Steel fixers often have to trim bars that are already cast into a slab or tied into a cage, far from any power supply. They need a hand-pumped hydraulic rebar cutter that one person can carry and work with two hands.

Both ends of a bar may be fixed, so the tool must go over it from the side. It must work in any position, also overhead. The user must be able to release the bar at any moment, even halfway through a cut, and the jaws must then open without being pulled apart. People will keep pumping after the bar has parted, and that must do no damage. The tool lives in rain and concrete dust.

The maker is a machine shop for site tools and will build 3,000 a year. Dies and moulds must pay for themselves within two years. Two fitters build, set and test every tool, about 14 a day.

| Target | Limit |
|---|---|
| Steel wire and ribbed bar, 500 MPa grade | 4 to 20 mm nominal |
| Force between the cutting edges | at least 110 kN |
| Hand force at the middle of the lever's grip | at most 350 N |
| Strokes from fully open to closed | at most 60 |
| Clear space between the grips, lever closed | at least 50 mm |
| Mass, ready for use | at most 7 kg |
| Packed size, lever closed | at most 600 x 200 x 100 mm |
| Cuts at full force before any cracked part | at least 10,000 |
| Cost at the works | at most 120 euros |

**Design reasoning**

**What the bar asks of the tool**

The brief wants 110 kN between the edges. I set 127 kN, which leaves 15 % for worn edges and hard bar. Three cases size the steel: that force in a cut, the full oil pressure on a ram that has reached its stop, and a hand pushing the open lever against its stop.

Ribs can take a 20 mm bar to about 23 mm across, so the jaws open 23.5 mm. At 21.5 mm such a bar would have to be turned to enter, and one that is cast in cannot be. Blades 19 mm long give this room without a longer head. When they are closed, their shoulders stand 23.25 mm apart and clear the ribs.

**A head that is open on one side**

A closed frame carries the force in pure tension, but it cannot go over a bar that is fixed at both ends. So the head is a C, and its spine bends. I use two wedges that face each other edge to edge. Shear blades pass side by side, and their offset would twist the ram in its short guide.

The spine is 46 mm thick beside the throat and 30 mm in the web behind, about 47 mm deep at its middle and 42 mm under the fixed blade. A 20 mm bar on the throat's floor has its centre about 31 mm from the middle of that section. Bending and pull together give roughly 400 MPa under that blade and 350 MPa at mid-spine. The corners of the blade slot see more than twice that, so its floor sweeps up into its ends with R16, and the head is 42CrMo4 at 40 HRC.

Milling the head from solid would start with a 151 x 93 x 64 mm block of 7 kg, more than the finished tool weighs. The cost limit rules that out. A drop forging spreads its dies over 6,000 tools; it asks for a flat parting, 5 degrees of draft and round edges.

**Bore and pressure**

At 70 MPa, 110 kN takes a 45 mm bore and 37 cm3 of oil. With the 15 % in hand it takes about 49 mm and 44 cm3, nearly all that the handle can store. I choose a 40 mm bore at 104 MPa: 1,257 mm2 x 104 = 131 kN on the piston. Return spring and an estimated 3 kN of seal drag leave about 127 kN. Travel is 23.25 mm, so a cut needs 29.2 cm3.

The price is special seals: a polyurethane U-cup on the ram and a hard O-ring round the plunger, each with an uncut back-up ring.

The body is 56 mm across. The cylinder's thinnest pressurised wall is 6 mm, at the relief behind the head's thread: 104 x (26² + 20²) / (26² - 20²) = 405 MPa of hoop stress. 42CrMo4 bar bought at 32 HRC yields at about 800 MPa and needs no hardening after the cylinder is honed; fatigue at the relief is still to be worked out.

**One plunger between two limits**

The lever's pins are 21.5 mm apart, and a swing of 50 degrees gives an 18.2 mm stroke, 17.7 mm of it counted below. At 45 degrees it would be 16.5 mm, and the loaded strokes would come to about 60, the limit. The middle of the grip is 271 mm from the pivot.

| Plunger | Hand force before friction | Strokes, unloaded / with a tenth for squeezed oil |
|---|---|---|
| 6 mm | 233 N | 58 / 64 |
| 6.5 mm | 274 N | 50 / 55 |
| 8 mm | 415 N | 33 / 36 |

Of these, only 6.5 mm meets both limits under load, if the estimated tenth holds. A bronze sleeve guides the plunger over 24 mm, and a slot in its head takes up the pin's arc. Its nose meets the floor of its bore and stops the lever with the grips still apart. In the other direction the edge of the lever's web meets a ledge on the lug.

**Oil that does not care which way is up**

A rigid tank needs air above the oil and fails upside down. A rubber bladder of 46 cm3 collapses as it empties. It lies in the handle tube, where it takes no extra room.

The valves open either into the cylinder or into the bladder, so no drilling needs an outside plug. Ram, plunger and release stem are the only moving parts that need seals to the outside. Three identical hollow screws, M10 x 1, serve as inlet seat, outlet retainer and relief adjuster, which saves set-ups and cost.

**Letting go, and pumping on**

A knob screws a ball onto a 2 mm return hole. The oil pushes back with 327 N, and the fine thread locks itself. Three quarters of a turn opens it. The return spring then pushes the ram home with 450 N at full travel, where it is 1.5 mm from solid, and 215 N at the end.

If the user pumps on, a collar on the ram meets a 10.5 mm wall in the head just before the edges touch. Collar and wall share 192 mm2, so 131 kN gives 680 MPa there, under the head's yield of about 1,100 MPa; the wall's bending has yet to be calculated. A relief needle opens at 104 MPa. Its adjuster is under the handle and bladder, out of reach on site. Blade seat and stop wall are both in the head, so the closed gap of 0.25 mm does not depend on how far the head is screwed on.

**Screwing the head on straight**

The head screws onto the cylinder with M55 x 2. A one-piece head and cylinder would need a plug behind the piston that holds 131 kN and seals; here the cylinder's floor is in one piece with its wall.

The thread turns 1.8 degrees for each 0.01 mm, so a close keyway would have to be cut for each head. Instead, a shim brings the spine in line with the lever, and a dog-point screw clamps on the floor of a 50 degree track round the body. It holds at any angle within 20 degrees either way, so shims in steps of 0.05 mm, or 9 degrees, are fine enough.

**How the rest is made**

- Blades are C45, milled, hardened to 50 HRC and ground. They are wear parts, each held by one screw.
- Ram, plunger, pins, relief seat and needle are turned, hardened and ground.
- The lever is pressed from 3 mm S355 sheet and welded to a sawn 28 x 2 mm tube. The handle is the same tube, welded to a turned cup.
- Grips and bladder are moulded rubber; the knob is moulded glass-filled nylon.
- Balls, seals, shims, circlips, washers and standard screws are bought.

**Order of assembly**

1. Coin the ball seats. Fit the outlet valve and relief seat through the cylinder, then the inlet, strainer, needle and relief spring from the rear.
2. Fit the plunger's seal and sleeve, then stem, stop screw and knob.
3. Load the head with shim, spring, ram and moving blade. Screw it on with 200 Nm, tighten the lock screw with 4 Nm and fit the fixed blade.
4. Fit lug, plunger and lever.
5. Set the relief valve on a load cell and lock it.
6. Bind on the bladder, fill, bleed and plug it. Screw on the handle.

Still to be timed: whether two fitters can do this 14 times a day.

**Check against the brief**

| Target | Verdict |
|---|---|
| Bar 4 to 20 mm | Entry met: the jaws open 23.4 to 23.6 mm, and a 20 mm bar measures up to about 23 mm over its ribs. The cut itself is to be tested |
| 110 kN | Met: about 127 kN, set on a load cell |
| 350 N | Met: 274 N, about 300 N with a tenth for friction |
| 60 strokes | Met unloaded: 50. About 55 loaded is an estimate; to be counted, with more swing if it passes 60 |
| 50 mm between grips | Met: about 65 mm |
| 7 kg | Met as drawn: about 5.6 kg by estimate, which leaves 1.4 kg for the deeper spine and thicker ram, both still to be sized; to be weighed |
| 600 x 200 x 100 mm | Met: 515 x 164 x 81 mm |
| 10,000 cuts | Missed for thick bar at the blades' tips, where the slot's edge and the ram yield; with the bar on the throat's floor, life is to be worked out and tested |
| 120 euros | Not shown: parts, labour and the two-year payback of dies and moulds must be costed; the forged head, shared valve screw, pressed lever and ball seats in the body serve it |
| Side entry, any position, release, pumping on | Provided for; release in mid-cut, overhead use and repeated stops to be tested |
| Rain and dust | To be tested; the ram's guide still needs a wiper |

Weak spots. I accept the seats' wear and the lock screw's limit; the rest stay open:

- At 500 MPa over its whole section, a 20 mm bar would take 157 kN. The cut relies on the section cracking once the wedges have bitten in; if it doesn't, bore and head must grow.
- Thick bar must lie at the bottom of the throat. At the blades' tips the spine's bending arm grows to about 52 mm, and the slot's edge yields. So does the ram's 23.9 mm rod: 127 kN x 17 mm bends it to about 1,600 MPa. Someone will cut there, and a head that cracks under load can injure, so before release the spine must be deepened and the ram thickened until both stay below yield, and pass their 10,000 cuts. How deep the spine must be is still to be worked out from the stress at the slot's corners; the nose, which the same load bends, may have to grow with it.
- Even with the bar placed well, the head's life at full force is finite, and must be shown to reach 10,000 cuts.
- The ram's face under the blade's heel works close to yield, so its life too must be worked out.
- The edges stop up to 0.36 mm apart, so soft wire may hang by a thread of metal; the gap must be narrowed, or the buyer asked.
- A worn outlet or release seat means coining it again or a new body.
- The lock screw presses on a wall of about 4 mm over the bore, so it must not exceed 4 Nm.
- Beside the plunger's seal, only 2 mm of steel parts the pump's pressure from the relief and return bores; this wall is to be tested.

The model does not yet have the thicker ram or the deeper spine: its spine is about 47 mm deep.

design.py (build123d, millimetres) builds the pieces and their assembly, and ends with product, the parts list, where each made piece names the folder of its shop programs. Its other words: bodies: what moves as one, the first standing still; joins: how the copies of a body hold; joints: a tree, each at 0 in the pose drawn; holds_by: the pair that keeps a setting, or hand, or load; flexible: thin and springy; stops: copies that meet at the end of a range; loops: pins that close a linkage; springs: their two ends; order: each copy with the way it comes from, and how far; show: about six seconds of the product at work; stands: false if it is held, hung or bolted down; along: threaded on before the wire is fixed; in_place: wound, tied or threaded where it sits; yearly: how many are made in a year; spec: the ratings, loads, sizes and flows of such a product. Part 1 of 2:

FILE: design.py
"""Hand-pumped hydraulic rebar cutter, 4 to 20 mm, 127 kN.
x runs from the nose along the ram's axis; head, body, lug, lever and cup share that origin."""
import math

from build123d import *

LENGTH = 515
AXIS_HEIGHT = 131.8
RATED_N, RELIEF_BAR = 127000, 1040  # at the blades, after spring and seal; the relief valve's setting
PLAY = 0.05  # of ground running fits, off the shaft
AFT, FORE, FAR, NEAR, UP, DOWN = (1, 0, 0), (-1, 0, 0), (0, 1, 0), (0, -1, 0), (0, 0, 1), (0, 0, -1)

# Head. Outlines are corners: (x, z, radius).
RIM_T, WEB_T = 46, 30
DRAFT, RIM_SLOPE, EDGE_R, BLEND_R, HUB_NOSE_R = 5, 35, 2, 6, 5
HEAD_OUTLINE = [(146, 12, 5), (99, 12, 5), (99, -12.5, 15), (41, -12.5, 13), (41, 12, 2), (53, 21, 3.8),
                (2.5, 21, 16), (-0.5, -14, 150), (3, -53, 23), (91, -64, 90), (126, -49.5, 55), (146, -28.5, 5)]
RIM_FOOT = [(16, 40, 0), (16, -36, 18), (108, -36, 40), (160, -8, 0), (160, 40, 0)]
PANEL = [(37, -42.5, 5), (37, -54, 5), (88, -58.5, 60), (102, -56, 6), (102, -42.5, 6)]
PANEL_DEPTH = 1.5
BOSS_D = WEB_T + 5
HUB_D, HUB_NOSE_D, HUB_FRONT, CONE_END, HUB_END = 64, 40, 97.5, 110, 151
SLOT_W, SLOT_R, SLOT_FLOOR = 32, 5.5, -14.5
SWEEP_R, SWEEP_L, FLOOR_R = 16, 11, 5  # the slot's floor sweeps up into its ends
SCOOP_W, SCOOP_END, SCOOP_FLOOR = 29, 60, SLOT_FLOOR - 2  # takes the blade's seat down behind a bar that lies in the throat
GUIDE_D, HUB_WALL, ROOT_R = 24, 110, 0.8  # the wall is ground within 0.05 from the blade's seat
ROOM_D, ROOM_R = 42.5, 2  # the spring's room: its radius carries the wall when the ram stops there, and centres the spring
HEAD_THREAD, HEAD_PITCH, THREAD_FROM, THREAD_TO = 55, 2, 128, 147  # M55 x 2, timed to the spine and to the lug's seat
PILOT_D, PILOT_END, MOUTH_D, MOUTH_END = 52, 126.5, 56.2, 145  # the hub's thread begins over the middle of the body's relief
SHIM_D, SHIM_T = 42, 0.5  # DIN 988, packed in steps of 0.05 so that the tight head has its spine on the lever's side
LOCK_X, LOCK_THREAD, LOCK_L, DOG_D, DOG_L = 123, 6, 8, 4, 1.75  # ISO 4028
TRACK_ARC, TRACK_R, TRACK_END, TRACK_FLOOR = 50, 3, 126, PILOT_D / 2 - 1.5  # round the pilot: the dog clamps on its floor wherever the tight head stands
SCREW_L, SCREW_BORE_D, SCREW_BORE_DEPTH = 12, 9.5, 8

# Blades
SEAT_X, GAP, CLOSED_GAP = 37, 23.5, 0.25  # a 20 mm bar measures up to 23 over its ribs
BLADE_L, BLADE_TOP, BLADE_STEP, FACET_L, BEVEL_L = 19, 17.5, 7.5, 6, 3.5  # the closed blades' steps clear those ribs
BLADE_T, BLADE_CHAMFER, FACET_ANGLE, STEP_R, EDGE_LAND = 22, 2, 30, 1, 0.3  # the land keeps the edge from rolling over
HEEL_BEVEL, HEEL_ANGLE = 4.5, 30  # clears the sweep of the slot's floor, and leaves the back bearing behind the bar
BLADE_FOOT = SLOT_FLOOR + 0.35  # runs just over the slot's floor and keeps the ram from turning
BEVEL_HALF = BEVEL_L + EDGE_LAND / 2
WEDGE_HALF = BEVEL_HALF + FACET_L * math.tan(math.radians(FACET_ANGLE))
TANG_HOLE, TANG_D, TANG_L, TANG_R, TANG_MOUTH = 10, 9.9, 12, 0.5, 11.2
FLAT_Y, FLAT_W, FLAT_AT = 4, 6, 6  # on the tang, for the screw
RAM_FACE = SEAT_X + 2 * BLADE_L + GAP
SLOT_END = RAM_FACE + 1
TRAVEL = GAP - CLOSED_GAP

# Body and ram
BODY_D, BODY_END = 56, 207
SKIN = BODY_D / 2
BORE, MOUTH_X, FLOOR_X, CORNER_R, RELIEF_W = 40, 120, 169, 3, 4
LEAD_D, LEAD_L, SHOULDER_X = 42.5, 3.5, MOUTH_X - SHIM_T
CUP_THREAD, CUP_PITCH, CUP_RELIEF_D, CUP_RELIEF_W, SPIGOT_X = 50, 1.5, 47.5, 3, 220  # M50 x 1.5
SPIGOT_D, REAR_X, BEAD_D, BEAD_W, BEAD_X = 42, 230, 39.5, 5, 224.5
PISTON_L, COLLAR_D, LIP_D, RECESS_D, ROD_D = 15, 30, 34, 28, 23.9
RAM_SEAL_D, RAM_SEAL_AT, RAM_SEAL_W, RAM_SEAL_H, BACKUP_T = 32, 2.5, 7.5, 5.5, 1.5  # U-cup 32 x 40
RAM_L, COLLAR_L = FLOOR_X - RAM_FACE, FLOOR_X - HUB_WALL - TRAVEL

# Pump and lever
PIVOT, PUMP_PIN, PUMP_X, PIN_D = (177.5, -49), (197.3, -40.5), 198, 10
SWING, HEEL_X, HEEL_ROOM, HEEL_W = 50, 173.5, 7.6, 21.4  # the lever's web ends at HEEL_X, and opens until that edge meets a ledge on the lug
PIN_HEAD_D, PIN_HEAD_L, PIN_END = 13, 2, 1.5
CLIP_GROOVE, CLIP_SLOT, CLIP_T = 9.6, 1.1, 1  # DIN 471 for a 10 shaft
PUMP_D, CHAMBER_D, PUMP_TOP, PLUNGER_HEAD_D, PLUNGER_HEAD = 6.5, 7.5, 22.7, 16, (-8, 10)
PLUNGER_D, PLUNGER_L = PUMP_D - 0.03, PUMP_TOP - PUMP_PIN[1]
PLUNGER_NOSE_D, PLUNGER_NOSE_L, EYE_L, EYE_W, LEAD_IN = 5.5, 1.5, 13, 10.1, 0.4
SLEEVE_THREAD, SLEEVE_SHANK_D, SLEEVE_FOOT, SLEEVE_STEP, SLEEVE_TOP, SLEEVE_RUNOUT, DRIVE_SLOT = 12, 10.8, -27, -13, -2.7, 3.5, 2  # M12 x 1
PUMP_SEAL_D, PUMP_SEAL_W, PUMP_CORD = 10, 2.9, 2
PUMP_SEAL_TOP = SLEEVE_TOP + BACKUP_T + PUMP_SEAL_W
LUG_FRONT, LUG_REAR, LUG_TOP = 157.5, 189, -27
LUG_OUTLINE = [(LUG_FRONT, LUG_TOP, 0), (LUG_FRONT, -35.5, 3.5), (165, -39, 5.5), (165, -57, 4), (186, -57, 8), (LUG_REAR, LUG_TOP, 0)]
LUG_T, LUG_R, LUG_BASE, LUG_BORE_D, LUG_HOLE, LUG_PLAY = 21.2, 3, 7, 14, 8.5, 0.1
LEVER_W, SHEET = 28, 3
LEVER_BACK = [(150, -57.5), (247.5, -70), (368, -113), (396, -118.5)]
LEVER_BACK_R, LEVER_CORNER_R = 150, (6, 13.5)  # the channel is square at the pins and round at the tube
LEVER_TOP = [(163, -75, 0), (163.5, -55, 10), (166.5, -40.5, 5), (193, -28.5, 8), (255, -46, 250), (315, -70, 400), (410, -96.5, 0)]
LEVER_END, LEVER_LEAN = (383, -101.5), 5.5
LEVER_TUBE = Location(Plane((LEVER_END[0], 0, LEVER_END[1]), x_dir=FAR, z_dir=Vector(AFT).rotate(Axis.Y, LEVER_LEAN)))
PIN_GROOVE = LEVER_W + 0.8
PIN_L = PIN_GROOVE + CLIP_SLOT + PIN_END

VALVE_THREAD, VALVE_PITCH, VALVE_CORE = 10, 1, 9  # M10 x 1
VALVE_L, VALVE_NOSE_D, VALVE_NOSE_L, KEY, KEY_DEPTH, JAM_L = 12.5, 8.8, 3.2, 5, 6, 5.5
CHECK_Z, BALL_D, CAGE_D, CAGE_L, PORT_D, CHECK_OFFSET, BALL_LIFT = 11, 4, 5.2, 8.5, 3, 6, 1
POCKET_L, THROAT_D, TIP_D = 2, 2, CAGE_D - 0.1  # a valve screw's tip holds its washer from inside, and a spring in its pocket
OUTLET_SEAT, INLET_SEAT = PUMP_X - CHECK_OFFSET, PUMP_X + CHECK_OFFSET + CAGE_L
STRAINER_D, STRAINER_X, WASHER_T = 12, 227.5, 1
RELIEF_Y, RELIEF_SEAT, RELIEF_SEAT_D, RELIEF_FLOOR = 11.5, 184.5, 1.2, 186.5
NEEDLE_D, NEEDLE_ANGLE, NEEDLE_TIP_D, NEEDLE_CONE_D, NEEDLE_COLLAR, NEEDLE_TAIL_D, NEEDLE_L = 8.6, 30, 0.6, 4.5, (4, 6), 4.8, 16
NEEDLE_TIP, NEEDLE_CONE = ((d - RELIEF_SEAT_D) / 2 / math.tan(math.radians(NEEDLE_ANGLE)) for d in (NEEDLE_TIP_D, NEEDLE_CONE_D))
KNOB_X, KNOB_D = 183, 33
RELEASE_SEAT, RELEASE_SEAT_D, GLAND_D, GLAND_END, KNOB_TURN = -5, 2, 8, -15, 270
RETURN_Y, RETURN_D = -9, 4
STEM_TIP_D, STEM_TIP, STEM_THREAD, STEM_L, STEM_D = 6, (-0.8, 3.6), (11, 21.5), 35.5, 8  # from the ball's centre
STEM_SEAL_D, STEM_SEAL_AT, STEM_SEAL_W, CORD, BALL_GRIP = 5.5, 4.6, 2, 1.5, 0.03
STEM_RELIEF_D, STEM_FLANGE_D, STEM_FLANGE = 8.4, 17, (23, 26)
KNOB_H, KNOB_SKIRT, KNOB_WALL, KNOB_HUB_D, KNOB_PIN_AT = 15.5, 9.5, 2.8, 12.5, 3
SERRATIONS, LABEL_D = 64, 29
CROSS_D, CROSS_L, STOP_X, STOP_BORE_D, STOP_SUNK, STOP_THREAD = 3, 12, KNOB_X + 11.5, 6, 2.5, 4

# Handles and reservoir
CUP_END, CUP_R, CUP_NECK_D, CUP_NECK_END = 245, 9, 33, 254.5
CUP_FLOOR, CUP_THREAD_END, TUBE_X = 240, 222, 243
TUBE_D, TUBE_WALL = 28, 2
GRIP_L, GRIP_D, GRIP_WAIST_D, FLANGE_D, FLANGE_W, BEADS, BEAD_PITCH = 120, 34, 31.5, 38, 7.5, 7, 14.5
GRIP_BORE, GRIP_DEPTH, VENT_D = 27, 116, 3
GRIP_X = LENGTH - GRIP_L
HANDLE_L = GRIP_X + GRIP_DEPTH - TUBE_X
BLADDER_D, BLADDER_WALL, BLADDER_END, FILLER_D, FILLER_L = 22, 1.5, 385, 10, 12  # 46 cm3
PLUG_D, PLUG_L, PLUG_HEAD_D, PLUG_HEAD_L, BARB_D, BARB_AT = 10.6, 10, 15, 4, 11.4, -5.5
BINDING_D, BINDING_WIRE = 42.3, 1.2  # squeezes the bladder's bead by a fifth


def rise(ball, seat):
    """How far a ball's centre stands from the round edge that it touches."""
    return math.sqrt(ball**2 - seat**2) / 2


# Springs: wire, outer diameter, active coils, fitted and free length
RETURN_SPRING = (3.5, ROOM_D - 2 * ROOM_R, 3.5, FLOOR_X - PISTON_L - HUB_WALL, 65)  # 215 N at home, ends ground
CHECK_FITTED = CAGE_L - rise(BALL_D, PORT_D) - rise(BALL_D, 2.3)
CHECK_SPRING = (0.2, 2.7, 8, CHECK_FITTED, 7)  # lifts at 0.27 bar, so that suction opens it
RELIEF_SPRING = (1.4, 8.4, 9, 20, 29.3)  # 11 MPa a turn of the adjuster


def tapped(length, d=VALVE_THREAD):
    """A valve screw's hole: thread, and core to a flat floor."""
    return [(d, length - 1.6 * VALVE_PITCH), (d - VALVE_PITCH, length, True)]


# The body's drillings: mouth, direction, and (diameter, depth, flat) from the largest to the smallest
BODY_HOLES = {
    "pump": ((PUMP_X, 0, -SKIN), UP, [*tapped(SKIN + SLEEVE_STEP, SLEEVE_THREAD), (PUMP_SEAL_D, SKIN + PUMP_SEAL_TOP, True), (CHAMBER_D, SKIN + PUMP_TOP, True)]),
    "lug": ((PIVOT[0], 0, LUG_TOP), UP, [(8, 12), (6.8, 15)]),
    "outlet": ((FLOOR_X, 0, CHECK_Z), AFT, [*tapped(OUTLET_SEAT - CAGE_L - FLOOR_X), (CAGE_D, OUTLET_SEAT - FLOOR_X - 0.3 * (CAGE_D - PORT_D)), (PORT_D, PUMP_X - FLOOR_X)]),
    "inlet": ((REAR_X, 0, CHECK_Z), FORE, [(STRAINER_D, REAR_X - STRAINER_X, True), *tapped(REAR_X - INLET_SEAT - POCKET_L + WASHER_T),
                                           (CAGE_D, REAR_X - INLET_SEAT + CAGE_L - POCKET_L, True), (PORT_D, REAR_X - INLET_SEAT + CAGE_L - 0.1), (THROAT_D, REAR_X - PUMP_X - 2)]),
    "relief": ((REAR_X, RELIEF_Y, 0), FORE, [(VALVE_THREAD, 18), (VALVE_CORE, REAR_X - RELIEF_FLOOR, True)]),
    "relief seat": ((FLOOR_X, RELIEF_Y, 0), AFT, [*tapped(RELIEF_SEAT - POCKET_L + WASHER_T - FLOOR_X), (CAGE_D, RELIEF_FLOOR - FLOOR_X + 1)]),
    "release": ((KNOB_X, -SKIN, 0), FAR, [*tapped(SKIN + GLAND_END), (GLAND_D, SKIN + RELEASE_SEAT, True), (RELEASE_SEAT_D, SKIN)]),
    "release feed": ((FLOOR_X, 0, 0), AFT, [(PORT_D, KNOB_X - FLOOR_X + 2)]),
    "return": ((REAR_X, RETURN_Y, 0), FORE, [(RETURN_D + 1, 15), (RETURN_D, REAR_X - KNOB_X)]),
    "stop": ((STOP_X, -SKIN, 0), FAR, [(STOP_BORE_D, STOP_SUNK, True), (STOP_THREAD, STOP_SUNK + 9.3), (3.3, STOP_SUNK + 10.5)]),
}


def outline(corners):
    """A polygon with rounded corners, for the sketch in hand."""
    face = Face(Wire.make_polygon([(x, z) for x, z, _ in corners]))
    for x, z, radius in corners:
        if radius:
            face = face.fillet_2d(radius, [face.vertices().sort_by_distance((x, z))[0]])
    return face if face.normal_at().Z > 0 else -face


def turned(steps, axis=Axis.Z):
    """A solid of revolution through the corners (diameter, place along the axis)."""
    with BuildPart() as part:
        with BuildSketch(Plane.XZ):
            Polygon(*[(d / 2, at) if axis == Axis.Z else (at, d / 2) for d, at in steps], align=None)
        revolve(axis=axis)
    return part.part


def drilled(at, along, d, depth, flat=False):
    """What a drill takes out."""
    point = 0 if flat else 0.3 * d
    return Plane(at, z_dir=along) * turned([(0, 0), (d, 0), (d, depth), (0, depth + point)])


def tang_hole(at, along, depth):
    """Countersunk for the radius at the tang's root."""
    return Plane(at, z_dir=along) * turned([(0, 0), (TANG_MOUTH, 0), (TANG_HOLE, (TANG_MOUTH - TANG_HOLE) / 2), (TANG_HOLE, depth), (0, depth + 0.3 * TANG_HOLE)])


def ring(outer, inner, start, length, axis=Axis.Z):
    return turned([(inner, start), (outer, start), (outer, start + length), (inner, start + length)], axis)


def head_forging():
    with BuildPart() as side:  # the thick rim and the nose boss stand on the web
        with BuildSketch(Plane.XZ):
            Rectangle(400, 200)
        extrude(amount=WEB_T / 2)
        with BuildSketch(Plane.XZ.offset(WEB_T / 2)):
            add(outline(RIM_FOOT))
        extrude(amount=(RIM_T - WEB_T) / 2, taper=RIM_SLOPE)
        fillet(side.faces().sort_by(Axis.Y)[0].edges(), 3)
        fillet(side.faces().filter_by(Plane.XZ).sort_by(Axis.Y)[1].inner_wires()[0].edges(), 6)
        with Locations(Plane.YZ):
            Cylinder(BOSS_D / 2, 2 * SEAT_X)  # round the fixed blade's tang
        fillet([e for e in side.edges(Select.NEW) if e.center().Y < -1 and e.center().X > -SEAT_X + 1], 4)
    with BuildPart() as hub:
        add(turned([(0, HUB_FRONT - 1), (HUB_NOSE_D, HUB_FRONT - 1), (HUB_D, CONE_END), (HUB_D, HUB_END), (0, HUB_END)], Axis.X))
        fillet(hub.edges().filter_by(GeomType.CIRCLE).sort_by(Axis.X)[1], 3)
        for side_draft in (DRAFT, -DRAFT):
            split(bisect_by=Plane((HUB_FRONT, 0, 0), z_dir=Vector(AFT).rotate(Axis.Z, side_draft)))
        fillet(hub.edges().filter_by(lambda e: e.geom_type != GeomType.LINE and e.center().X < HUB_FRONT + 3), HUB_NOSE_R)
        split(bisect_by=Plane.XZ)
    with BuildPart() as head:
        with BuildSketch(Plane.XZ):
            add(outline(HEAD_OUTLINE))
        extrude(amount=RIM_T / 2 + 1, taper=DRAFT)
        add(side.part, mode=Mode.INTERSECT)
        top = [f for f in head.faces() if f.normal_at().Y < -0.3]
        fillet([e for e in head.edges() if sum(e in f.edges() for f in top) == 1], EDGE_R)
        with BuildSketch(Plane.XZ.offset(WEB_T / 2)):
            add(outline(PANEL))
        extrude(amount=-PANEL_DEPTH, taper=50, mode=Mode.SUBTRACT)
        add(hub.part)
        fillet([e for e in head.edges(Select.NEW) if e.center().Y < -0.1], BLEND_R)  # the spine's pull turns into the hub here
        mirror(about=Plane.XZ)
    return head.part


def blade_slot(end, width, level):
    """What a ball mill takes out behind the seat: its floor is the spine's most loaded face."""
    lift = SWEEP_R - math.sqrt(SWEEP_R**2 - SWEEP_L**2)
    with BuildPart() as slot:
        with BuildSketch(Plane.XZ):
            with BuildLine():
                Polyline((SEAT_X, level + lift), (SEAT_X, HUB_D), (end, HUB_D), (end, level + lift))
                RadiusArc((end, level + lift), (end - SWEEP_L, level), SWEEP_R)
                Line((end - SWEEP_L, level), (SEAT_X + SWEEP_L, level))
                RadiusArc((SEAT_X + SWEEP_L, level), (SEAT_X, level + lift), SWEEP_R)
            make_face()
        extrude(amount=width / 2, both=True)
        fillet(slot.edges().filter_by(Axis.Z), SLOT_R)
        floor = [f for f in slot.faces() if f.normal_at().Z < -0.5]
        fillet([e for e in slot.edges() if sum(e in f.edges() for f in floor) == 1], FLOOR_R)
    return slot.part


def make_head():
    core, screw = HEAD_THREAD - HEAD_PITCH, (SEAT_X - FLAT_AT, -RIM_T / 2, 0)
    with BuildPart() as room:
        add(turned([(0, 90), (GUIDE_D, 90), (GUIDE_D, HUB_WALL - ROOT_R), (GUIDE_D + 2 * ROOT_R, HUB_WALL), (ROOM_D, HUB_WALL), (ROOM_D, SHOULDER_X),
                    (PILOT_D, SHOULDER_X), (PILOT_D, PILOT_END), (core, PILOT_END), (core, THREAD_FROM),
                    (HEAD_THREAD, THREAD_FROM), (HEAD_THREAD, MOUTH_END), (MOUTH_D, MOUTH_END), (MOUTH_D, HUB_END), (0, HUB_END)], Axis.X))
        fillet(room.edges().filter_by_position(Axis.X, HUB_WALL, HUB_WALL + 0.01).sort_by(SortBy.LENGTH)[-1], ROOM_R)
    with BuildPart() as head:
        add(head_forging())
        add([room.part, blade_slot(SLOT_END, SLOT_W, SLOT_FLOOR)], mode=Mode.SUBTRACT)  # seat and slideway of the blades
        add(blade_slot(SCOOP_END, SCOOP_W, SCOOP_FLOOR), mode=Mode.SUBTRACT)
        add([tang_hole((SEAT_X, 0, 0), FORE, SEAT_X + 1),  # through, so that a punch reaches the tang
             drilled(screw, FAR, SCREW_BORE_D, SCREW_BORE_DEPTH, flat=True), drilled(screw, FAR, 5, RIM_T / 2),
             drilled((LOCK_X, HUB_D / 2, 0), NEAR, LOCK_THREAD, 8)], mode=Mode.SUBTRACT)  # lock screw
    return head.part


def make_blade():
    """Its back lies in x = 0 and its edge points to +x."""
    half, facet = BLADE_T / 2, BLADE_L - BEVEL_L
    with BuildPart() as blade:
        with BuildSketch(Plane.XY.offset(BLADE_FOOT)):
            side = [(0, half - BLADE_CHAMFER, 0), (BLADE_CHAMFER, half, 0), (BLADE_STEP, half, 0), (BLADE_STEP, WEDGE_HALF, 0.99 * STEP_R),
                    (facet - FACET_L, WEDGE_HALF, 0), (facet, BEVEL_HALF, 0), (BLADE_L, EDGE_LAND / 2, 0)]
            add(outline(side + [(x, -y, r) for x, y, r in reversed(side)]))
        extrude(amount=BLADE_TOP - BLADE_FOOT)
        split(bisect_by=Plane((0, 0, BLADE_FOOT + HEEL_BEVEL), z_dir=Vector(UP).rotate(Axis.Y, HEEL_ANGLE)))
        add(turned([(0, 0), (TANG_D, 0), (TANG_D, -TANG_L), (0, -TANG_L)], Axis.X))
        fillet(blade.edges().filter_by(GeomType.CIRCLE).filter_by_position(Axis.X, -0.01, 0.01), TANG_R)
        with BuildSketch():
            with Locations((-FLAT_AT, -FLAT_Y)):
                RectangleRounded(FLAT_W, TANG_D, STEP_R, align=(Align.CENTER, Align.MAX))
        extrude(amount=TANG_D, both=True, mode=Mode.SUBTRACT)
    return blade.part

def make_body():
    pilot = PILOT_D - PLAY
    with BuildPart() as body:
        add(turned([(LEAD_D, MOUTH_X), (pilot - 1, MOUTH_X), (pilot, MOUTH_X + 0.5), (pilot, THREAD_FROM), (HEAD_THREAD, THREAD_FROM + 1.5),
                    (HEAD_THREAD, THREAD_TO), (BODY_D, THREAD_TO + 0.5), (BODY_D, BODY_END),
                    (CUP_RELIEF_D, BODY_END), (CUP_RELIEF_D, BODY_END + CUP_RELIEF_W), (CUP_THREAD, BODY_END + CUP_RELIEF_W),
                    (CUP_THREAD, SPIGOT_X - 1), (CUP_THREAD - 2, SPIGOT_X), (SPIGOT_D, SPIGOT_X), (SPIGOT_D, REAR_X - 1), (SPIGOT_D - 2, REAR_X),
                    (0, REAR_X), (0, FLOOR_X), (BORE, FLOOR_X), (BORE, MOUTH_X + LEAD_L)], Axis.X))
        fillet(body.edges().filter_by_position(Axis.X, FLOOR_X, FLOOR_X + 0.01), CORNER_R)
        with Locations(Plane.YZ.offset(THREAD_TO - RELIEF_W / 2)):  # round thread relief
            Torus((PILOT_D + RELIEF_W) / 2, RELIEF_W / 2, mode=Mode.SUBTRACT)
        add(ring(BODY_D, BEAD_D, BEAD_X - BEAD_W / 2, BEAD_W, Axis.X), mode=Mode.SUBTRACT)
        with Locations((LUG_FRONT - LUG_PLAY, 0, LUG_TOP)):  # keys the lug
            Box(LUG_REAR - LUG_FRONT + 2 * LUG_PLAY, BODY_D, 5, align=(Align.MIN, Align.CENTER, Align.MAX), mode=Mode.SUBTRACT)
        with BuildSketch(Plane.YZ.offset(MOUTH_X)):  # track for the lock screw's dog; its ends keep the head from unscrewing
            with BuildLine():
                track = CenterArc((0, 0), TRACK_FLOOR + TRACK_R, -TRACK_ARC / 2, TRACK_ARC)
            SlotArc(track, 2 * TRACK_R)
        extrude(amount=TRACK_END - MOUTH_X, mode=Mode.SUBTRACT)
        with Locations(Plane((KNOB_X, GLAND_END, 0), z_dir=FAR)):  # lead-in for the stem's seal
            Cone(GLAND_D / 2 + LEAD_IN, 0, (GLAND_D / 2 + LEAD_IN) * math.sqrt(3), align=(Align.CENTER, Align.CENTER, Align.MIN), mode=Mode.SUBTRACT)
        for at, along, sizes in BODY_HOLES.values():
            add([drilled(at, along, *size) for size in sizes], mode=Mode.SUBTRACT)
    return body.part


def make_ram():
    """Cup and back-up ring snap over the low lip at its rear; the oil always presses them forward."""
    d, land = BORE - PLAY, RAM_SEAL_AT + RAM_SEAL_W
    with BuildPart() as ram:
        add(turned([(0, 1), (RECESS_D, 1), (RECESS_D, 0), (RAM_SEAL_D - 0.5, 0), (LIP_D, RAM_SEAL_AT - 0.5), (LIP_D, RAM_SEAL_AT), (RAM_SEAL_D, RAM_SEAL_AT), (RAM_SEAL_D, land),
                    (d, land), (d, PISTON_L - 0.5), (d - 1, PISTON_L), (COLLAR_D, PISTON_L),
                    (COLLAR_D, COLLAR_L), (ROD_D, COLLAR_L), (ROD_D, RAM_L - 0.5), (ROD_D - 1, RAM_L), (0, RAM_L)]))
        fillet(ram.edges().filter_by_position(Axis.Z, COLLAR_L, COLLAR_L + 0.01).sort_by(SortBy.LENGTH)[0], ROOT_R)
        add([tang_hole((0, 0, RAM_L), DOWN, TANG_L + 1), drilled((0, ROD_D / 2, RAM_L - FLAT_AT), NEAR, 5, ROD_D / 2)], mode=Mode.SUBTRACT)
    return ram.part


def make_plunger():
    """The middle of its eye is the origin."""
    low, high = PLUNGER_HEAD
    with BuildPart() as plunger:
        add(turned([(0, low), (PLUNGER_HEAD_D - 2, low), (PLUNGER_HEAD_D, low + 1), (PLUNGER_HEAD_D, high - 0.5), (PLUNGER_HEAD_D - 1, high), (PLUNGER_D, high),
                    (PLUNGER_D, PLUNGER_L - PLUNGER_NOSE_L), (PLUNGER_NOSE_D, PLUNGER_L), (0, PLUNGER_L)]))
        fillet(plunger.edges().filter_by_position(Axis.Z, high, high + 0.01).sort_by(SortBy.LENGTH)[0], ROOT_R)
        with BuildSketch(Plane.XZ):
            SlotOverall(EYE_L, EYE_W)
        extrude(amount=PLUNGER_HEAD_D, both=True, mode=Mode.SUBTRACT)
    return plunger.part


def make_pump_sleeve():
    """Guides the plunger and holds its seal in; z as in the body."""
    shank, runout, pilot = SLEEVE_SHANK_D, SLEEVE_STEP - SLEEVE_RUNOUT, PUMP_SEAL_D - PLAY
    with BuildPart() as sleeve:
        add(turned([(PUMP_D, SLEEVE_FOOT), (shank, SLEEVE_FOOT), (SLEEVE_THREAD, SLEEVE_FOOT + 0.6), (SLEEVE_THREAD, runout - 0.6), (shank, runout),
                    (shank, SLEEVE_STEP), (pilot, SLEEVE_STEP), (pilot, SLEEVE_TOP), (PUMP_D, SLEEVE_TOP)]))
        with Locations((0, 0, SLEEVE_FOOT)):
            Box(SLEEVE_THREAD + 1, DRIVE_SLOT, DRIVE_SLOT, align=(Align.CENTER, Align.CENTER, Align.MIN), mode=Mode.SUBTRACT)
    return sleeve.part


def make_lug():
    with BuildPart() as rebate:  # takes the web of the open lever; its end is the ledge
        with Locations((HEEL_X, 0, PIVOT[1])):
            Box(12, LEVER_W, 20, align=(Align.MIN, Align.CENTER, Align.MAX))
        with BuildSketch(Plane((HEEL_X, 0, PIVOT[1]), x_dir=FAR, z_dir=AFT)):
            RectangleRounded(HEEL_W, 2 * HEEL_ROOM, LUG_R)
        extrude(amount=12, mode=Mode.SUBTRACT)
    with BuildPart() as lug:
        with BuildSketch(Plane.XZ):
            add(outline(LUG_OUTLINE))
        extrude(amount=LUG_T / 2, both=True)
        fillet(lug.edges().filter_by(Plane.XZ).filter_by(lambda e: e.center().Z < LUG_TOP - 1), LUG_R)
        add([rebate.part.rotate(Axis((PIVOT[0], 0, PIVOT[1]), FAR), SWING),
             drilled((PIVOT[0], -LUG_T, PIVOT[1]), FAR, PIN_D, 2 * LUG_T),
             drilled((PIVOT[0], 0, LUG_TOP), DOWN, LUG_HOLE, LUG_BASE),
             drilled((PIVOT[0], 0, LUG_TOP - LUG_BASE), DOWN, LUG_BORE_D, 30)], mode=Mode.SUBTRACT)
    return lug.part


def lever_form(inset):
    """The channel's outside (0) or inside (SHEET), solid and higher than its walls."""
    back = FilletPolyline(*[(x, 0, z) for x, z in LEVER_BACK], radius=LEVER_BACK_R).wire()
    square, round_ = LEVER_CORNER_R
    with BuildPart() as form:
        for u in (k / 16 for k in range(17)):
            t = min(max((u - 0.3) / 0.65, 0), 1)
            r, w = square + (round_ - square) * t * t * (3 - 2 * t) - inset, LEVER_W / 2 - inset
            with BuildSketch(Plane(back @ u, x_dir=FAR, z_dir=back % u)):
                add(outline([(-w, 50, 0), (-w, inset, r), (w, inset, r), (w, 50, 0)]))
        loft()
    return form.part


def make_lever():
    outside, inside = lever_form(0), lever_form(SHEET)
    with BuildPart() as lever:
        with BuildSketch(Plane.XZ):
            add(outline(LEVER_TOP + [(LEVER_TOP[-1][0], -130, 0), (LEVER_TOP[0][0], -130, 0)]))
        extrude(amount=LEVER_W, both=True)
        split(bisect_by=Plane(LEVER_TUBE), keep=Keep.BOTTOM)
        add(outside, mode=Mode.INTERSECT)
        add([inside] + [drilled((x, -LEVER_W, z), FAR, PIN_D, 2 * LEVER_W) for x, z in (PIVOT, PUMP_PIN)], mode=Mode.SUBTRACT)
        with Locations((HEEL_X + 0.1, 0, PIVOT[1])):  # a tenth for the burr of the trim
            Box(20, LEVER_W - 2 * SHEET, 20, align=(Align.MAX, Align.CENTER, Align.MAX), mode=Mode.SUBTRACT)
    return lever.part


def make_pin():
    d = PIN_D - PLAY
    with BuildPart() as pin:
        add(turned([(0, -PIN_HEAD_L), (PIN_HEAD_D - 1, -PIN_HEAD_L), (PIN_HEAD_D, 0.5 - PIN_HEAD_L), (PIN_HEAD_D, 0), (d, 0), (d, PIN_L - 0.5), (d - 1, PIN_L), (0, PIN_L)]))
        add(ring(PIN_HEAD_D, CLIP_GROOVE, PIN_GROOVE, CLIP_SLOT), mode=Mode.SUBTRACT)
    return pin.part


def hexagon(z, key, depth):
    """A socket, sunk from z."""
    return extrude(Plane.XY.offset(z) * Face(Wire.make_polygon([Vector(key / math.sqrt(3), 0).rotate(Axis.Z, 60 * k) for k in range(6)])), -depth, mode=Mode.PRIVATE)


def hollow_screw(bore):
    """Its shoulder lies in z = 0; its tip, below that, is a valve's seat or holds a spring."""
    with BuildPart() as screw:
        add(turned([(bore, -POCKET_L), (TIP_D, -POCKET_L), (TIP_D, 0), (VALVE_NOSE_D, 0), (VALVE_NOSE_D, VALVE_NOSE_L), (VALVE_THREAD, VALVE_NOSE_L + 0.6),
                    (VALVE_THREAD, VALVE_L - 0.6), (VALVE_NOSE_D, VALVE_L), (bore, VALVE_L)]))
        add([drilled((0, 0, VALVE_L), DOWN, KEY + 0.1, KEY_DEPTH + 1), hexagon(VALVE_L, KEY, KEY_DEPTH)], mode=Mode.SUBTRACT)
    return screw.part


def make_valve_screw():
    with BuildPart() as screw:
        add(hollow_screw(THROAT_D))
        add(drilled((0, 0, -POCKET_L), UP, PORT_D, POCKET_L, flat=True), mode=Mode.SUBTRACT)
    return screw.part


def make_relief_seat():
    return hollow_screw(RELIEF_SEAT_D)


def make_jam_screw():
    """Locks the relief valve's adjuster; the key reaches that through it."""
    with BuildPart() as screw:
        add(turned([(KEY + 0.1, 0), (VALVE_NOSE_D, 0), (VALVE_THREAD, 0.6), (VALVE_THREAD, JAM_L - 0.6), (VALVE_NOSE_D, JAM_L), (KEY + 0.1, JAM_L)]))
        add(hexagon(JAM_L, KEY, JAM_L), mode=Mode.SUBTRACT)
    return screw.part


def make_needle():
    """Its cone touches the seat in z = 0."""
    low, high = NEEDLE_COLLAR
    with BuildPart() as needle:
        add(turned([(0, NEEDLE_TIP), (NEEDLE_TIP_D, NEEDLE_TIP), (NEEDLE_CONE_D, NEEDLE_CONE), (NEEDLE_CONE_D, low), (NEEDLE_D, low), (NEEDLE_D, high),
                    (NEEDLE_TAIL_D, high), (NEEDLE_TAIL_D, NEEDLE_L - 0.5), (NEEDLE_TAIL_D - 1, NEEDLE_L), (0, NEEDLE_L)]))
    return needle.part


def make_stem():
    """The centre of the ball in its tip is the origin; the flange meets the stop screw's head."""
    (tip, land), (start, end), (under, over), d = STEM_TIP, STEM_THREAD, STEM_FLANGE, GLAND_D - 0.1
    with BuildPart() as stem:
        add(turned([(0, tip), (STEM_TIP_D, tip), (STEM_TIP_D, land - 1), (d, land), (d, start - 1), (VALVE_THREAD, start), (VALVE_THREAD, end),
                    (STEM_RELIEF_D, end), (STEM_RELIEF_D, under), (STEM_FLANGE_D, under), (STEM_FLANGE_D, over),
                    (STEM_D - PLAY, over), (STEM_D - PLAY, STEM_L - 0.5), (STEM_D - 1, STEM_L), (0, STEM_L)]))
        add([ring(GLAND_D, STEM_SEAL_D, STEM_SEAL_AT, STEM_SEAL_W),
             drilled((0, 0, tip), UP, BALL_D - BALL_GRIP, BALL_D / 2 - tip, flat=True),
             drilled((-STEM_D, 0, over + KNOB_PIN_AT), AFT, CROSS_D, 2 * STEM_D)], mode=Mode.SUBTRACT)
    return stem.part


def knob_moulding():
    skirt, under = KNOB_H - KNOB_SKIRT, KNOB_H - KNOB_WALL
    with BuildPart() as knob:
        for z, r in ((skirt, KNOB_D / 2), (KNOB_H, KNOB_D / 2 - 0.2)):
            with BuildSketch(Plane.XY.offset(z)):
                Polygon(*[Vector(r - 0.5 * (k % 2), 0).rotate(Axis.Z, 180 * k / SERRATIONS) for k in range(2 * SERRATIONS)], align=None)
        loft(ruled=True)
        inner = KNOB_D - 2 * KNOB_WALL - 0.5
        add([turned([(0, skirt), (inner, skirt), (inner - 0.3, under), (0, under)]),
             turned([(0, KNOB_H - 0.4), (LABEL_D, KNOB_H - 0.4), (LABEL_D + 0.4, KNOB_H), (0, KNOB_H)])], mode=Mode.SUBTRACT)  # recess for the label
        add(turned([(STEM_D + 0.7, 0), (KNOB_HUB_D - 0.3, 0), (KNOB_HUB_D, under), (STEM_D, under), (STEM_D + 0.22, 0.4)]))
        fillet(knob.edges().filter_by_position(Axis.Z, under - 0.01, under + 0.01), 0.8)
    return knob.part


def make_knob():
    with BuildPart() as knob:
        add(knob_moulding())
        add(drilled((-KNOB_HUB_D, 0, KNOB_PIN_AT), AFT, CROSS_D, 2 * KNOB_HUB_D), mode=Mode.SUBTRACT)
    return knob.part


def make_cup():
    core, through = CUP_THREAD - CUP_PITCH, TUBE_D - 2 * TUBE_WALL
    with BuildPart() as cup:
        add(turned([(CUP_THREAD, BODY_END), (BODY_D - 1, BODY_END), (BODY_D, BODY_END + 0.5), (BODY_D, CUP_END), (CUP_NECK_D, CUP_END),
                    (CUP_NECK_D, CUP_NECK_END - 0.5), (CUP_NECK_D - 1, CUP_NECK_END), (TUBE_D + 0.1, CUP_NECK_END), (TUBE_D + 0.1, TUBE_X), (through, TUBE_X),
                    (through, CUP_FLOOR), (core, CUP_FLOOR), (core, CUP_THREAD_END), (CUP_THREAD, CUP_THREAD_END)], Axis.X))
        fillet(cup.edges().filter_by(GeomType.CIRCLE).group_by(SortBy.RADIUS)[-1].sort_by(Axis.X)[-1], CUP_R)
    return cup.part


def tube(outer, wall, length):
    with BuildPart() as part:
        with BuildSketch():
            Circle(outer / 2)
            Circle(outer / 2 - wall, mode=Mode.SUBTRACT)
        extrude(amount=length)
    return part.part


def make_handle_tube():
    return tube(TUBE_D, TUBE_WALL, HANDLE_L)


def make_lever_tube():
    return tube(TUBE_D, TUBE_WALL, GRIP_DEPTH)


def grip_shape():
    """The grip before it is hollowed; its mouth lies in z = 0."""
    waist, last = GRIP_WAIST_D / 2, FLANGE_W + BEADS * BEAD_PITCH
    with BuildPart() as grip:
        with BuildSketch(Plane.XZ):
            with BuildLine():
                Polyline((0, GRIP_L), (0, 0), (waist - 1, 0))
                ThreePointArc((waist - 1, 0), (FLANGE_D / 2 - 0.5, FLANGE_W / 2), (waist, FLANGE_W))
                for z in (FLANGE_W + k * BEAD_PITCH for k in range(BEADS)):
                    ThreePointArc((waist, z), (GRIP_D / 2, z + BEAD_PITCH / 2), (waist, z + BEAD_PITCH))
                ThreePointArc((waist, last), (FLANGE_D / 2 + 0.5, last + 4.5), (waist, last + 9))
                RadiusArc((waist, last + 9), (0, GRIP_L), -65)
            make_face()
        revolve(axis=Axis.Z)
    return grip.part


def make_grip():
    with BuildPart() as grip:
        add(grip_shape())
        add([drilled((0, 0, 0), UP, GRIP_BORE, GRIP_DEPTH, flat=True), drilled((0, 0, 0), UP, VENT_D, GRIP_L)], mode=Mode.SUBTRACT)
    return grip.part


def bladder_sides():
    """Outside and inside, as (diameter, x)."""
    mouth, cone, wall = SPIGOT_X + 0.5, CUP_FLOOR - 1.5, 2 * BLADDER_WALL
    a, b, end = BEAD_X - BEAD_W / 2, BEAD_X + BEAD_W / 2, BLADDER_END + FILLER_L
    outside = [(SPIGOT_D + wall, mouth), (SPIGOT_D + wall, a), (SPIGOT_D + 1, a + 1), (SPIGOT_D + 1, b - 1), (SPIGOT_D + wall, b), (SPIGOT_D + wall, REAR_X + 3),
               (BLADDER_D, cone), (BLADDER_D - 1, BLADDER_END - 4), (FILLER_D + wall, BLADDER_END), (FILLER_D + wall, end)]
    inside = [(SPIGOT_D, mouth), (SPIGOT_D, a), (BEAD_D, a + 0.8), (BEAD_D, b - 0.8), (SPIGOT_D, b), (SPIGOT_D, REAR_X + 2),
              (BLADDER_D - wall, cone - 1), (BLADDER_D - 1 - wall, BLADDER_END - 4.6), (FILLER_D, BLADDER_END - 0.6), (FILLER_D, end)]
    return outside, inside


def make_bladder():
    outside, inside = bladder_sides()
    return turned(outside + inside[::-1], Axis.X)


def make_filler_plug():
    return turned([(0, -PLUG_L), (PLUG_D - 2, -PLUG_L), (BARB_D, BARB_AT - 0.5), (BARB_D, BARB_AT), (PLUG_D, BARB_AT), (PLUG_D, 0), (PLUG_HEAD_D, 0),
                   (PLUG_HEAD_D, PLUG_HEAD_L - 0.5), (PLUG_HEAD_D - 1, PLUG_HEAD_L), (0, PLUG_HEAD_L)])


def make_return_spring():
    return tube(RETURN_SPRING[1], RETURN_SPRING[0], RETURN_SPRING[3])


def make_check_spring():
    return tube(CHECK_SPRING[1], CHECK_SPRING[0], CHECK_SPRING[3])


def make_relief_spring():
    return tube(RELIEF_SPRING[1], RELIEF_SPRING[0], RELIEF_SPRING[3])


# Bought parts
def cap_screw(d, length, head, key):
    with BuildPart() as screw:
        add(turned([(0, -length), (d - 1.2, -length), (d, 0.6 - length), (d, 0), (head, 0), (head, 0.9 * d), (0.9 * head, d), (0, d)]))
        add(hexagon(d, key, 0.55 * d), mode=Mode.SUBTRACT)
    return screw.part


def set_screw(d, length, key):
    with BuildPart() as screw:
        add(turned([(0, -length), (0.76 * d, -length), (d, 0.12 * d - length), (d, 0), (0, 0)]))
        add(hexagon(0, key, 0.39 * length), mode=Mode.SUBTRACT)
    return screw.part


def make_lock_screw():
    d, end = LOCK_THREAD, DOG_L - LOCK_L
    with BuildPart() as screw:
        add(turned([(0, -LOCK_L), (DOG_D, -LOCK_L), (DOG_D, end), (d - 1.2, end), (d, end + 0.6), (d, 0), (0, 0)]))
        add(hexagon(0, 3, 2), mode=Mode.SUBTRACT)
    return screw.part


def make_stop_screw():
    with BuildPart() as screw:
        add(turned([(0, -8), (3.2, -8), (4, -7.6), (4, -1.5), (3, -1.5), (3, 0), (5, 0), (5, 8), (9, 8), (9, 11.6), (8.2, 12), (0, 12)]))
        add(hexagon(12, 2.5, 2), mode=Mode.SUBTRACT)
    return screw.part


def make_cross_pin():
    with BuildPart() as pin:
        Cylinder(CROSS_D / 2, CROSS_L)
        chamfer(pin.edges().filter_by(GeomType.CIRCLE), 0.6, 0.3)
        Cylinder(CROSS_D / 2 - 0.6, CROSS_L, mode=Mode.SUBTRACT)
        Box(0.36, CROSS_D, CROSS_L, align=(Align.CENTER, Align.MAX, Align.CENTER), mode=Mode.SUBTRACT)
    return pin.part


def o_ring(bore, cord):
    return Torus((bore + cord) / 2, cord / 2)


def make_ram_seal():
    """Its heel lies in z = 0; its lips open to +z, and are drawn as wide as they are moulded."""
    w = BORE - RAM_SEAL_D
    lip = [(0.5, 0.55), (0.25, 1), (0.05, 1), (-0.08, 0.85), (0.02, 0.4), (0.02, 0.06), (0.07, 0)]  # shares of its width and height
    return turned([(RAM_SEAL_D + u * w, v * RAM_SEAL_H) for u, v in lip] + [(BORE - u * w, v * RAM_SEAL_H) for u, v in lip[:0:-1]])

def make_binding():
    with BuildPart() as binding:
        with Locations((0, 0, -0.45 * BINDING_WIRE), (0, 0, 0.45 * BINDING_WIRE)):
            Torus((BINDING_D + BINDING_WIRE) / 2, BINDING_WIRE / 2)
    return binding.part


def make_circlip():
    inner, lug, width, gap = CLIP_GROOVE / 2, 3.3, 3, 2.4
    across = (gap + width) / 2
    with BuildPart() as clip:
        with BuildSketch() as flat:
            with Locations((0, 0.36)):
                Circle(inner + 1.44)
            with Locations((-across, -0.6 * inner), (across, -0.6 * inner)):
                Rectangle(width, inner + lug, align=(Align.CENTER, Align.MAX))
            Circle(inner + lug, mode=Mode.INTERSECT)
            Circle(inner, mode=Mode.SUBTRACT)
            Rectangle(gap, inner + 2 * lug, align=(Align.CENTER, Align.MAX), mode=Mode.SUBTRACT)
            fillet(flat.vertices(), 0.27)
            with Locations((-across, -6), (across, -6)):
                Circle(0.75, mode=Mode.SUBTRACT)
        extrude(amount=CLIP_T)
    return clip.part


def make_strainer():
    with BuildPart() as strainer:
        with BuildSketch():
            Circle(STRAINER_D / 2 + 0.05)
            with GridLocations(1.8, 1.8, 4, 4):  # the mesh
                Rectangle(1.4, 1.4, mode=Mode.SUBTRACT)
        extrude(amount=1)
    return strainer.part


def on(x, y, z, way=UP, turn=0):
    """A place on the tool, with the piece's z along way."""
    across = UP if way[0] else AFT
    return Pos(0, 0, AXIS_HEIGHT) * Location(Plane((x, y, z), x_dir=across, z_dir=way)) * Rot(0, 0, turn)


def at(x, y, z):
    return [x, y, z + AXIS_HEIGHT]


TOOL = on(0, 0, 0)
RAM = on(FLOOR_X, 0, 0, FORE)
PLUNGER = on(PUMP_X, 0, PUMP_PIN[1])
BALL_Y = RELEASE_SEAT - rise(BALL_D, RELEASE_SEAT_D)
STEM = on(KNOB_X, BALL_Y, 0, NEAR)
CHECK_BALLS = [seat - rise(BALL_D, PORT_D) for seat in (INLET_SEAT, OUTLET_SEAT)]
CHECK_SPRINGS = [seat - CAGE_L for seat in (INLET_SEAT, OUTLET_SEAT)]
RELIEF_SPRING_X = RELIEF_SEAT + NEEDLE_COLLAR[1]
ADJUSTER_X = RELIEF_SPRING_X + RELIEF_SPRING[3]
RAM_HEEL = RAM_SEAL_AT + RAM_SEAL_W - BACKUP_T
CLIP_Y = LEVER_W / 2 - PIN_GROOVE - 0.05

if __name__ == "__main__":
    blade, pin, circlip, grip, valve_screw, check_spring = make_blade(), make_pin(), make_circlip(), make_grip(), make_valve_screw(), make_check_spring()
    washer = ring(8.9, 5.2, 0, WASHER_T)
    assembly = Compound(children=[
        TOOL * make_body(),  # Body-1
        TOOL * make_head(),  # Head-1
        on(SHOULDER_X, 0, 0, AFT) * ring(PILOT_D - 0.2, SHIM_D, 0, SHIM_T),  # Head shim-1
        on(LOCK_X, TRACK_FLOOR + LOCK_L, 0, FAR) * make_lock_screw(),  # Head lock screw-1
        on(SEAT_X, 0, 0) * blade,  # Blade-1
        on(SEAT_X - FLAT_AT, -FLAT_Y - SCREW_L, 0, NEAR) * cap_screw(5, SCREW_L, 8.5, 4),  # Blade screw-1
        on(RAM_FACE, 0, 0, turn=180) * blade,  # Blade-2
        on(RAM_FACE + FLAT_AT, FLAT_Y + 6, 0, FAR) * set_screw(5, 6, 2.5),  # Ram screw-1
        RAM * make_ram(),  # Ram-1
        on(FLOOR_X - RAM_HEEL, 0, 0, AFT) * make_ram_seal(),  # Ram seal-1
        RAM * ring(BORE, RAM_SEAL_D, RAM_HEEL, BACKUP_T),  # Ram back-up ring-1
        on(HUB_WALL, 0, 0, AFT) * make_return_spring(),  # Return spring-1
        *[on(x, 0, CHECK_Z) * Sphere(BALL_D / 2) for x in CHECK_BALLS],  # Check ball
        *[on(x, 0, CHECK_Z, AFT) * check_spring for x in CHECK_SPRINGS],  # Check spring
        on(INLET_SEAT + POCKET_L, 0, CHECK_Z, FORE) * washer,  # Seat washer-1
        on(RELIEF_SEAT - POCKET_L, RELIEF_Y, 0, AFT) * washer,  # Seat washer-2
        on(INLET_SEAT + POCKET_L, 0, CHECK_Z, AFT) * valve_screw,  # Valve screw-1
        on(OUTLET_SEAT - CAGE_L, 0, CHECK_Z, FORE) * valve_screw,  # Valve screw-2
        on(ADJUSTER_X, RELIEF_Y, 0, AFT) * valve_screw,  # Valve screw-3
        on(ADJUSTER_X + VALVE_L, RELIEF_Y, 0, AFT) * make_jam_screw(),  # Jam screw-1
        on(RELIEF_SEAT - POCKET_L, RELIEF_Y, 0, FORE) * make_relief_seat(),  # Relief seat-1
        on(REAR_X - 0.5, 0, CHECK_Z, FORE) * make_strainer(),  # Strainer-1
        on(RELIEF_SEAT, RELIEF_Y, 0, AFT) * make_needle(),  # Relief needle-1
        on(RELIEF_SPRING_X, RELIEF_Y, 0, AFT) * make_relief_spring(),  # Relief spring-1
        STEM * make_stem(),  # Release stem-1
        STEM * Sphere(BALL_D / 2),  # Release ball-1
        STEM * Pos(0, 0, STEM_SEAL_AT + STEM_SEAL_W / 2) * o_ring(STEM_SEAL_D, CORD),  # Stem O-ring-1
        STEM * Pos(0, 0, STEM_FLANGE[1]) * make_knob(),  # Knob-1
        STEM * Pos(0, 0, STEM_FLANGE[1] + KNOB_PIN_AT) * Rot(0, 90, 0) * make_cross_pin(),  # Cross pin-1
        on(STOP_X, STOP_SUNK - SKIN, 0, NEAR) * make_stop_screw(),  # Stop screw-1
        TOOL * make_lug(),  # Lug-1
        on(PIVOT[0], 0, LUG_TOP - LUG_BASE, DOWN) * cap_screw(8, 16, 13, 6),  # Lug screw-1
        PLUNGER * make_plunger(),  # Plunger-1
        on(PUMP_X, 0, 0) * make_pump_sleeve(),  # Pump sleeve-1
        on(PUMP_X, 0, PUMP_SEAL_TOP - PUMP_SEAL_W / 2) * o_ring(PUMP_D, PUMP_CORD),  # Plunger O-ring-1
        on(PUMP_X, 0, 0) * ring(PUMP_SEAL_D, PUMP_D, SLEEVE_TOP, BACKUP_T),  # Plunger back-up ring-1
        TOOL * make_lever(),  # Lever-1
        TOOL * LEVER_TUBE * make_lever_tube(),  # Lever tube-1
        *[on(x, LEVER_W / 2, z, NEAR) * pin for x, z in (PIVOT, PUMP_PIN)],  # Pin
        *[on(x, CLIP_Y, z, NEAR, turn) * circlip for (x, z), turn in ((PIVOT, 155), (PUMP_PIN, 120))],  # Circlip
        TOOL * make_bladder(),  # Bladder-1
        on(BEAD_X, 0, 0, AFT) * make_binding(),  # Binding wire-1
        on(BLADDER_END + FILLER_L, 0, 0, AFT) * make_filler_plug(),  # Filler plug-1
        TOOL * make_cup(),  # Cup-1
        on(TUBE_X, 0, 0, AFT) * make_handle_tube(),  # Handle tube-1
        on(GRIP_X, 0, 0, AFT) * grip,  # Grip-1
        TOOL * LEVER_TUBE * grip,  # Grip-2
    ])

RED, BLACK = "#ee2f1c paint", "blackened steel"
LOCKED = {"Head-1": ["Blade screw-1", "Head lock screw-1"], "Ram-1": ["Ram screw-1"],  # with medium thread-locking compound
          "Body-1": ["Lug screw-1", "Stop screw-1", "Valve screw-1", "Valve screw-2", "Relief seat-1", "Pump sleeve-1"]}


def made(folder, material, finish, **more):
    return {"folder": folder, "material": material, "finish": finish, **more}


def thread(male, d, pitch, start, end):
    return {"male": male, "d": d, "pitch": pitch, "from": start, "to": end}


def port_thread(name):
    mouth, way, sizes = BODY_HOLES[name]
    d, depth = sizes[name == "inlet"]  # the inlet's lies under the strainer's seat
    return thread(False, d, VALVE_PITCH, mouth, Vector(mouth) + Vector(way) * depth)


def fine_thread(start, end, d=VALVE_THREAD):
    return [thread(True, d, VALVE_PITCH, [0, 0, start], [0, 0, end])]


def put(copy, way, travel, **more):
    return {"put": [copy], "from": way, "travel": travel, **more}


product = {
    "name": "Hydraulic rebar cutter",
    "yearly": 3000,
    "stands": False,
    "pieces": {
        "Head": made("head", "alloy steel 42CrMo4", "black paint", threads=[thread(False, HEAD_THREAD, HEAD_PITCH, [MOUTH_END, 0, 0], [THREAD_FROM, 0, 0])]),
        "Body": made("body", "alloy steel 42CrMo4", BLACK, threads=[  # bar bought at 32 HRC, as for lug, stem and valve screws
            thread(True, HEAD_THREAD, HEAD_PITCH, [THREAD_FROM, 0, 0], [THREAD_TO - RELIEF_W, 0, 0]),
            thread(True, CUP_THREAD, CUP_PITCH, [BODY_END + CUP_RELIEF_W, 0, 0], [SPIGOT_X, 0, 0]),
            *map(port_thread, ("pump", "outlet", "inlet", "relief", "relief seat", "release"))]),
        "Blade": made("blade", "steel C45", "#a5806c steel"),  # under a flash of copper
        "Ram": made("ram", "alloy steel 42CrMo4", "steel"),
        "Plunger": made("plunger", "alloy steel 42CrMo4", "steel"),
        "Lug": made("lug", "alloy steel 42CrMo4", BLACK),
        "Lever": made("lever", "structural steel S355", RED),
        "Lever tube": made("lever_tube", "mild steel S235", RED),
        "Pin": made("pin", "alloy steel 42CrMo4", BLACK),
        "Valve screw": made("valve_screw", "alloy steel 42CrMo4", "steel", threads=fine_thread(VALVE_NOSE_L, VALVE_L)),
        "Relief seat": made("relief_seat", "alloy steel 42CrMo4", "steel", threads=fine_thread(VALVE_NOSE_L, VALVE_L)),
        "Jam screw": made("jam_screw", "alloy steel 42CrMo4", "steel", threads=fine_thread(0, JAM_L)),
        "Pump sleeve": made("pump_sleeve", "phosphor bronze", "bronze", threads=fine_thread(SLEEVE_FOOT, SLEEVE_STEP - SLEEVE_RUNOUT, SLEEVE_THREAD)),
        "Relief needle": made("relief_needle", "bearing steel 100Cr6", "steel"),
        "Release stem": made("release_stem", "alloy steel 42CrMo4", BLACK, threads=fine_thread(*STEM_THREAD)),
        "Knob": made("knob", "PA6-GF30", "#303236 plastic"),
        "Cup": made("cup", "mild steel S235", RED, threads=[thread(False, CUP_THREAD, CUP_PITCH, [BODY_END, 0, 0], [CUP_THREAD_END, 0, 0])]),
        "Handle tube": made("handle_tube", "mild steel S235", RED),
        "Grip": made("grip", "rubber NBR", "black rubber"),
        "Bladder": made("bladder", "rubber NBR", "black rubber"),
        "Filler plug": made("filler_plug", "acetal (POM)", "white plastic"),
        "Return spring": made("return_spring", "spring steel", "steel"),
        "Check spring": made("check_spring", "spring steel", "steel"),
        "Relief spring": made("relief_spring", "spring steel", "steel"),
        "Blade screw": {"bought": f"ISO4762 M5x{SCREW_L}", "finish": BLACK},  # its tip bears on the tang; its head stays clear
        "Lug screw": {"bought": "ISO4762 M8x16", "finish": BLACK},
        "Ram screw": {"bought": "ISO4026 M5x6", "finish": BLACK},
        "Head lock screw": {"bought": "dog-point set screw ISO 4028 M6 x 8, 45H", "material": "alloy steel 45H", "finish": BLACK, "grams": 1.2,
                            "threads": [thread(True, LOCK_THREAD, 1, [0, 0, 0], [0, 0, DOG_L - LOCK_L])]},
        "Head shim": {"bought": "shim ring 42 x 52 x 0.5, steel, DIN 988", "material": "steel strip, cold rolled", "finish": "steel", "grams": 2.8},
        "Check ball": {"bought": f"BALL {BALL_D}"},
        "Release ball": {"bought": f"BALL {BALL_D}"},
        "Cross pin": {"bought": "slotted spring pin ISO 8752 3 x 12, heavy duty, 6.32 kN", "material": "spring steel", "finish": BLACK, "grams": 0.39, "flexible": True},
        "Stop screw": {"bought": "shoulder screw 5 x 8, M4, 12.9", "material": "alloy steel 12.9", "finish": BLACK, "grams": 3.7,
                       "threads": [thread(True, STOP_THREAD, 0.7, [0, 0, -1.5], [0, 0, -8])]},
        "Seat washer": {"bought": "flat sealing ring DIN 7603 A 5 x 9 x 1, copper", "material": "copper, annealed", "finish": "copper", "grams": 0.37},
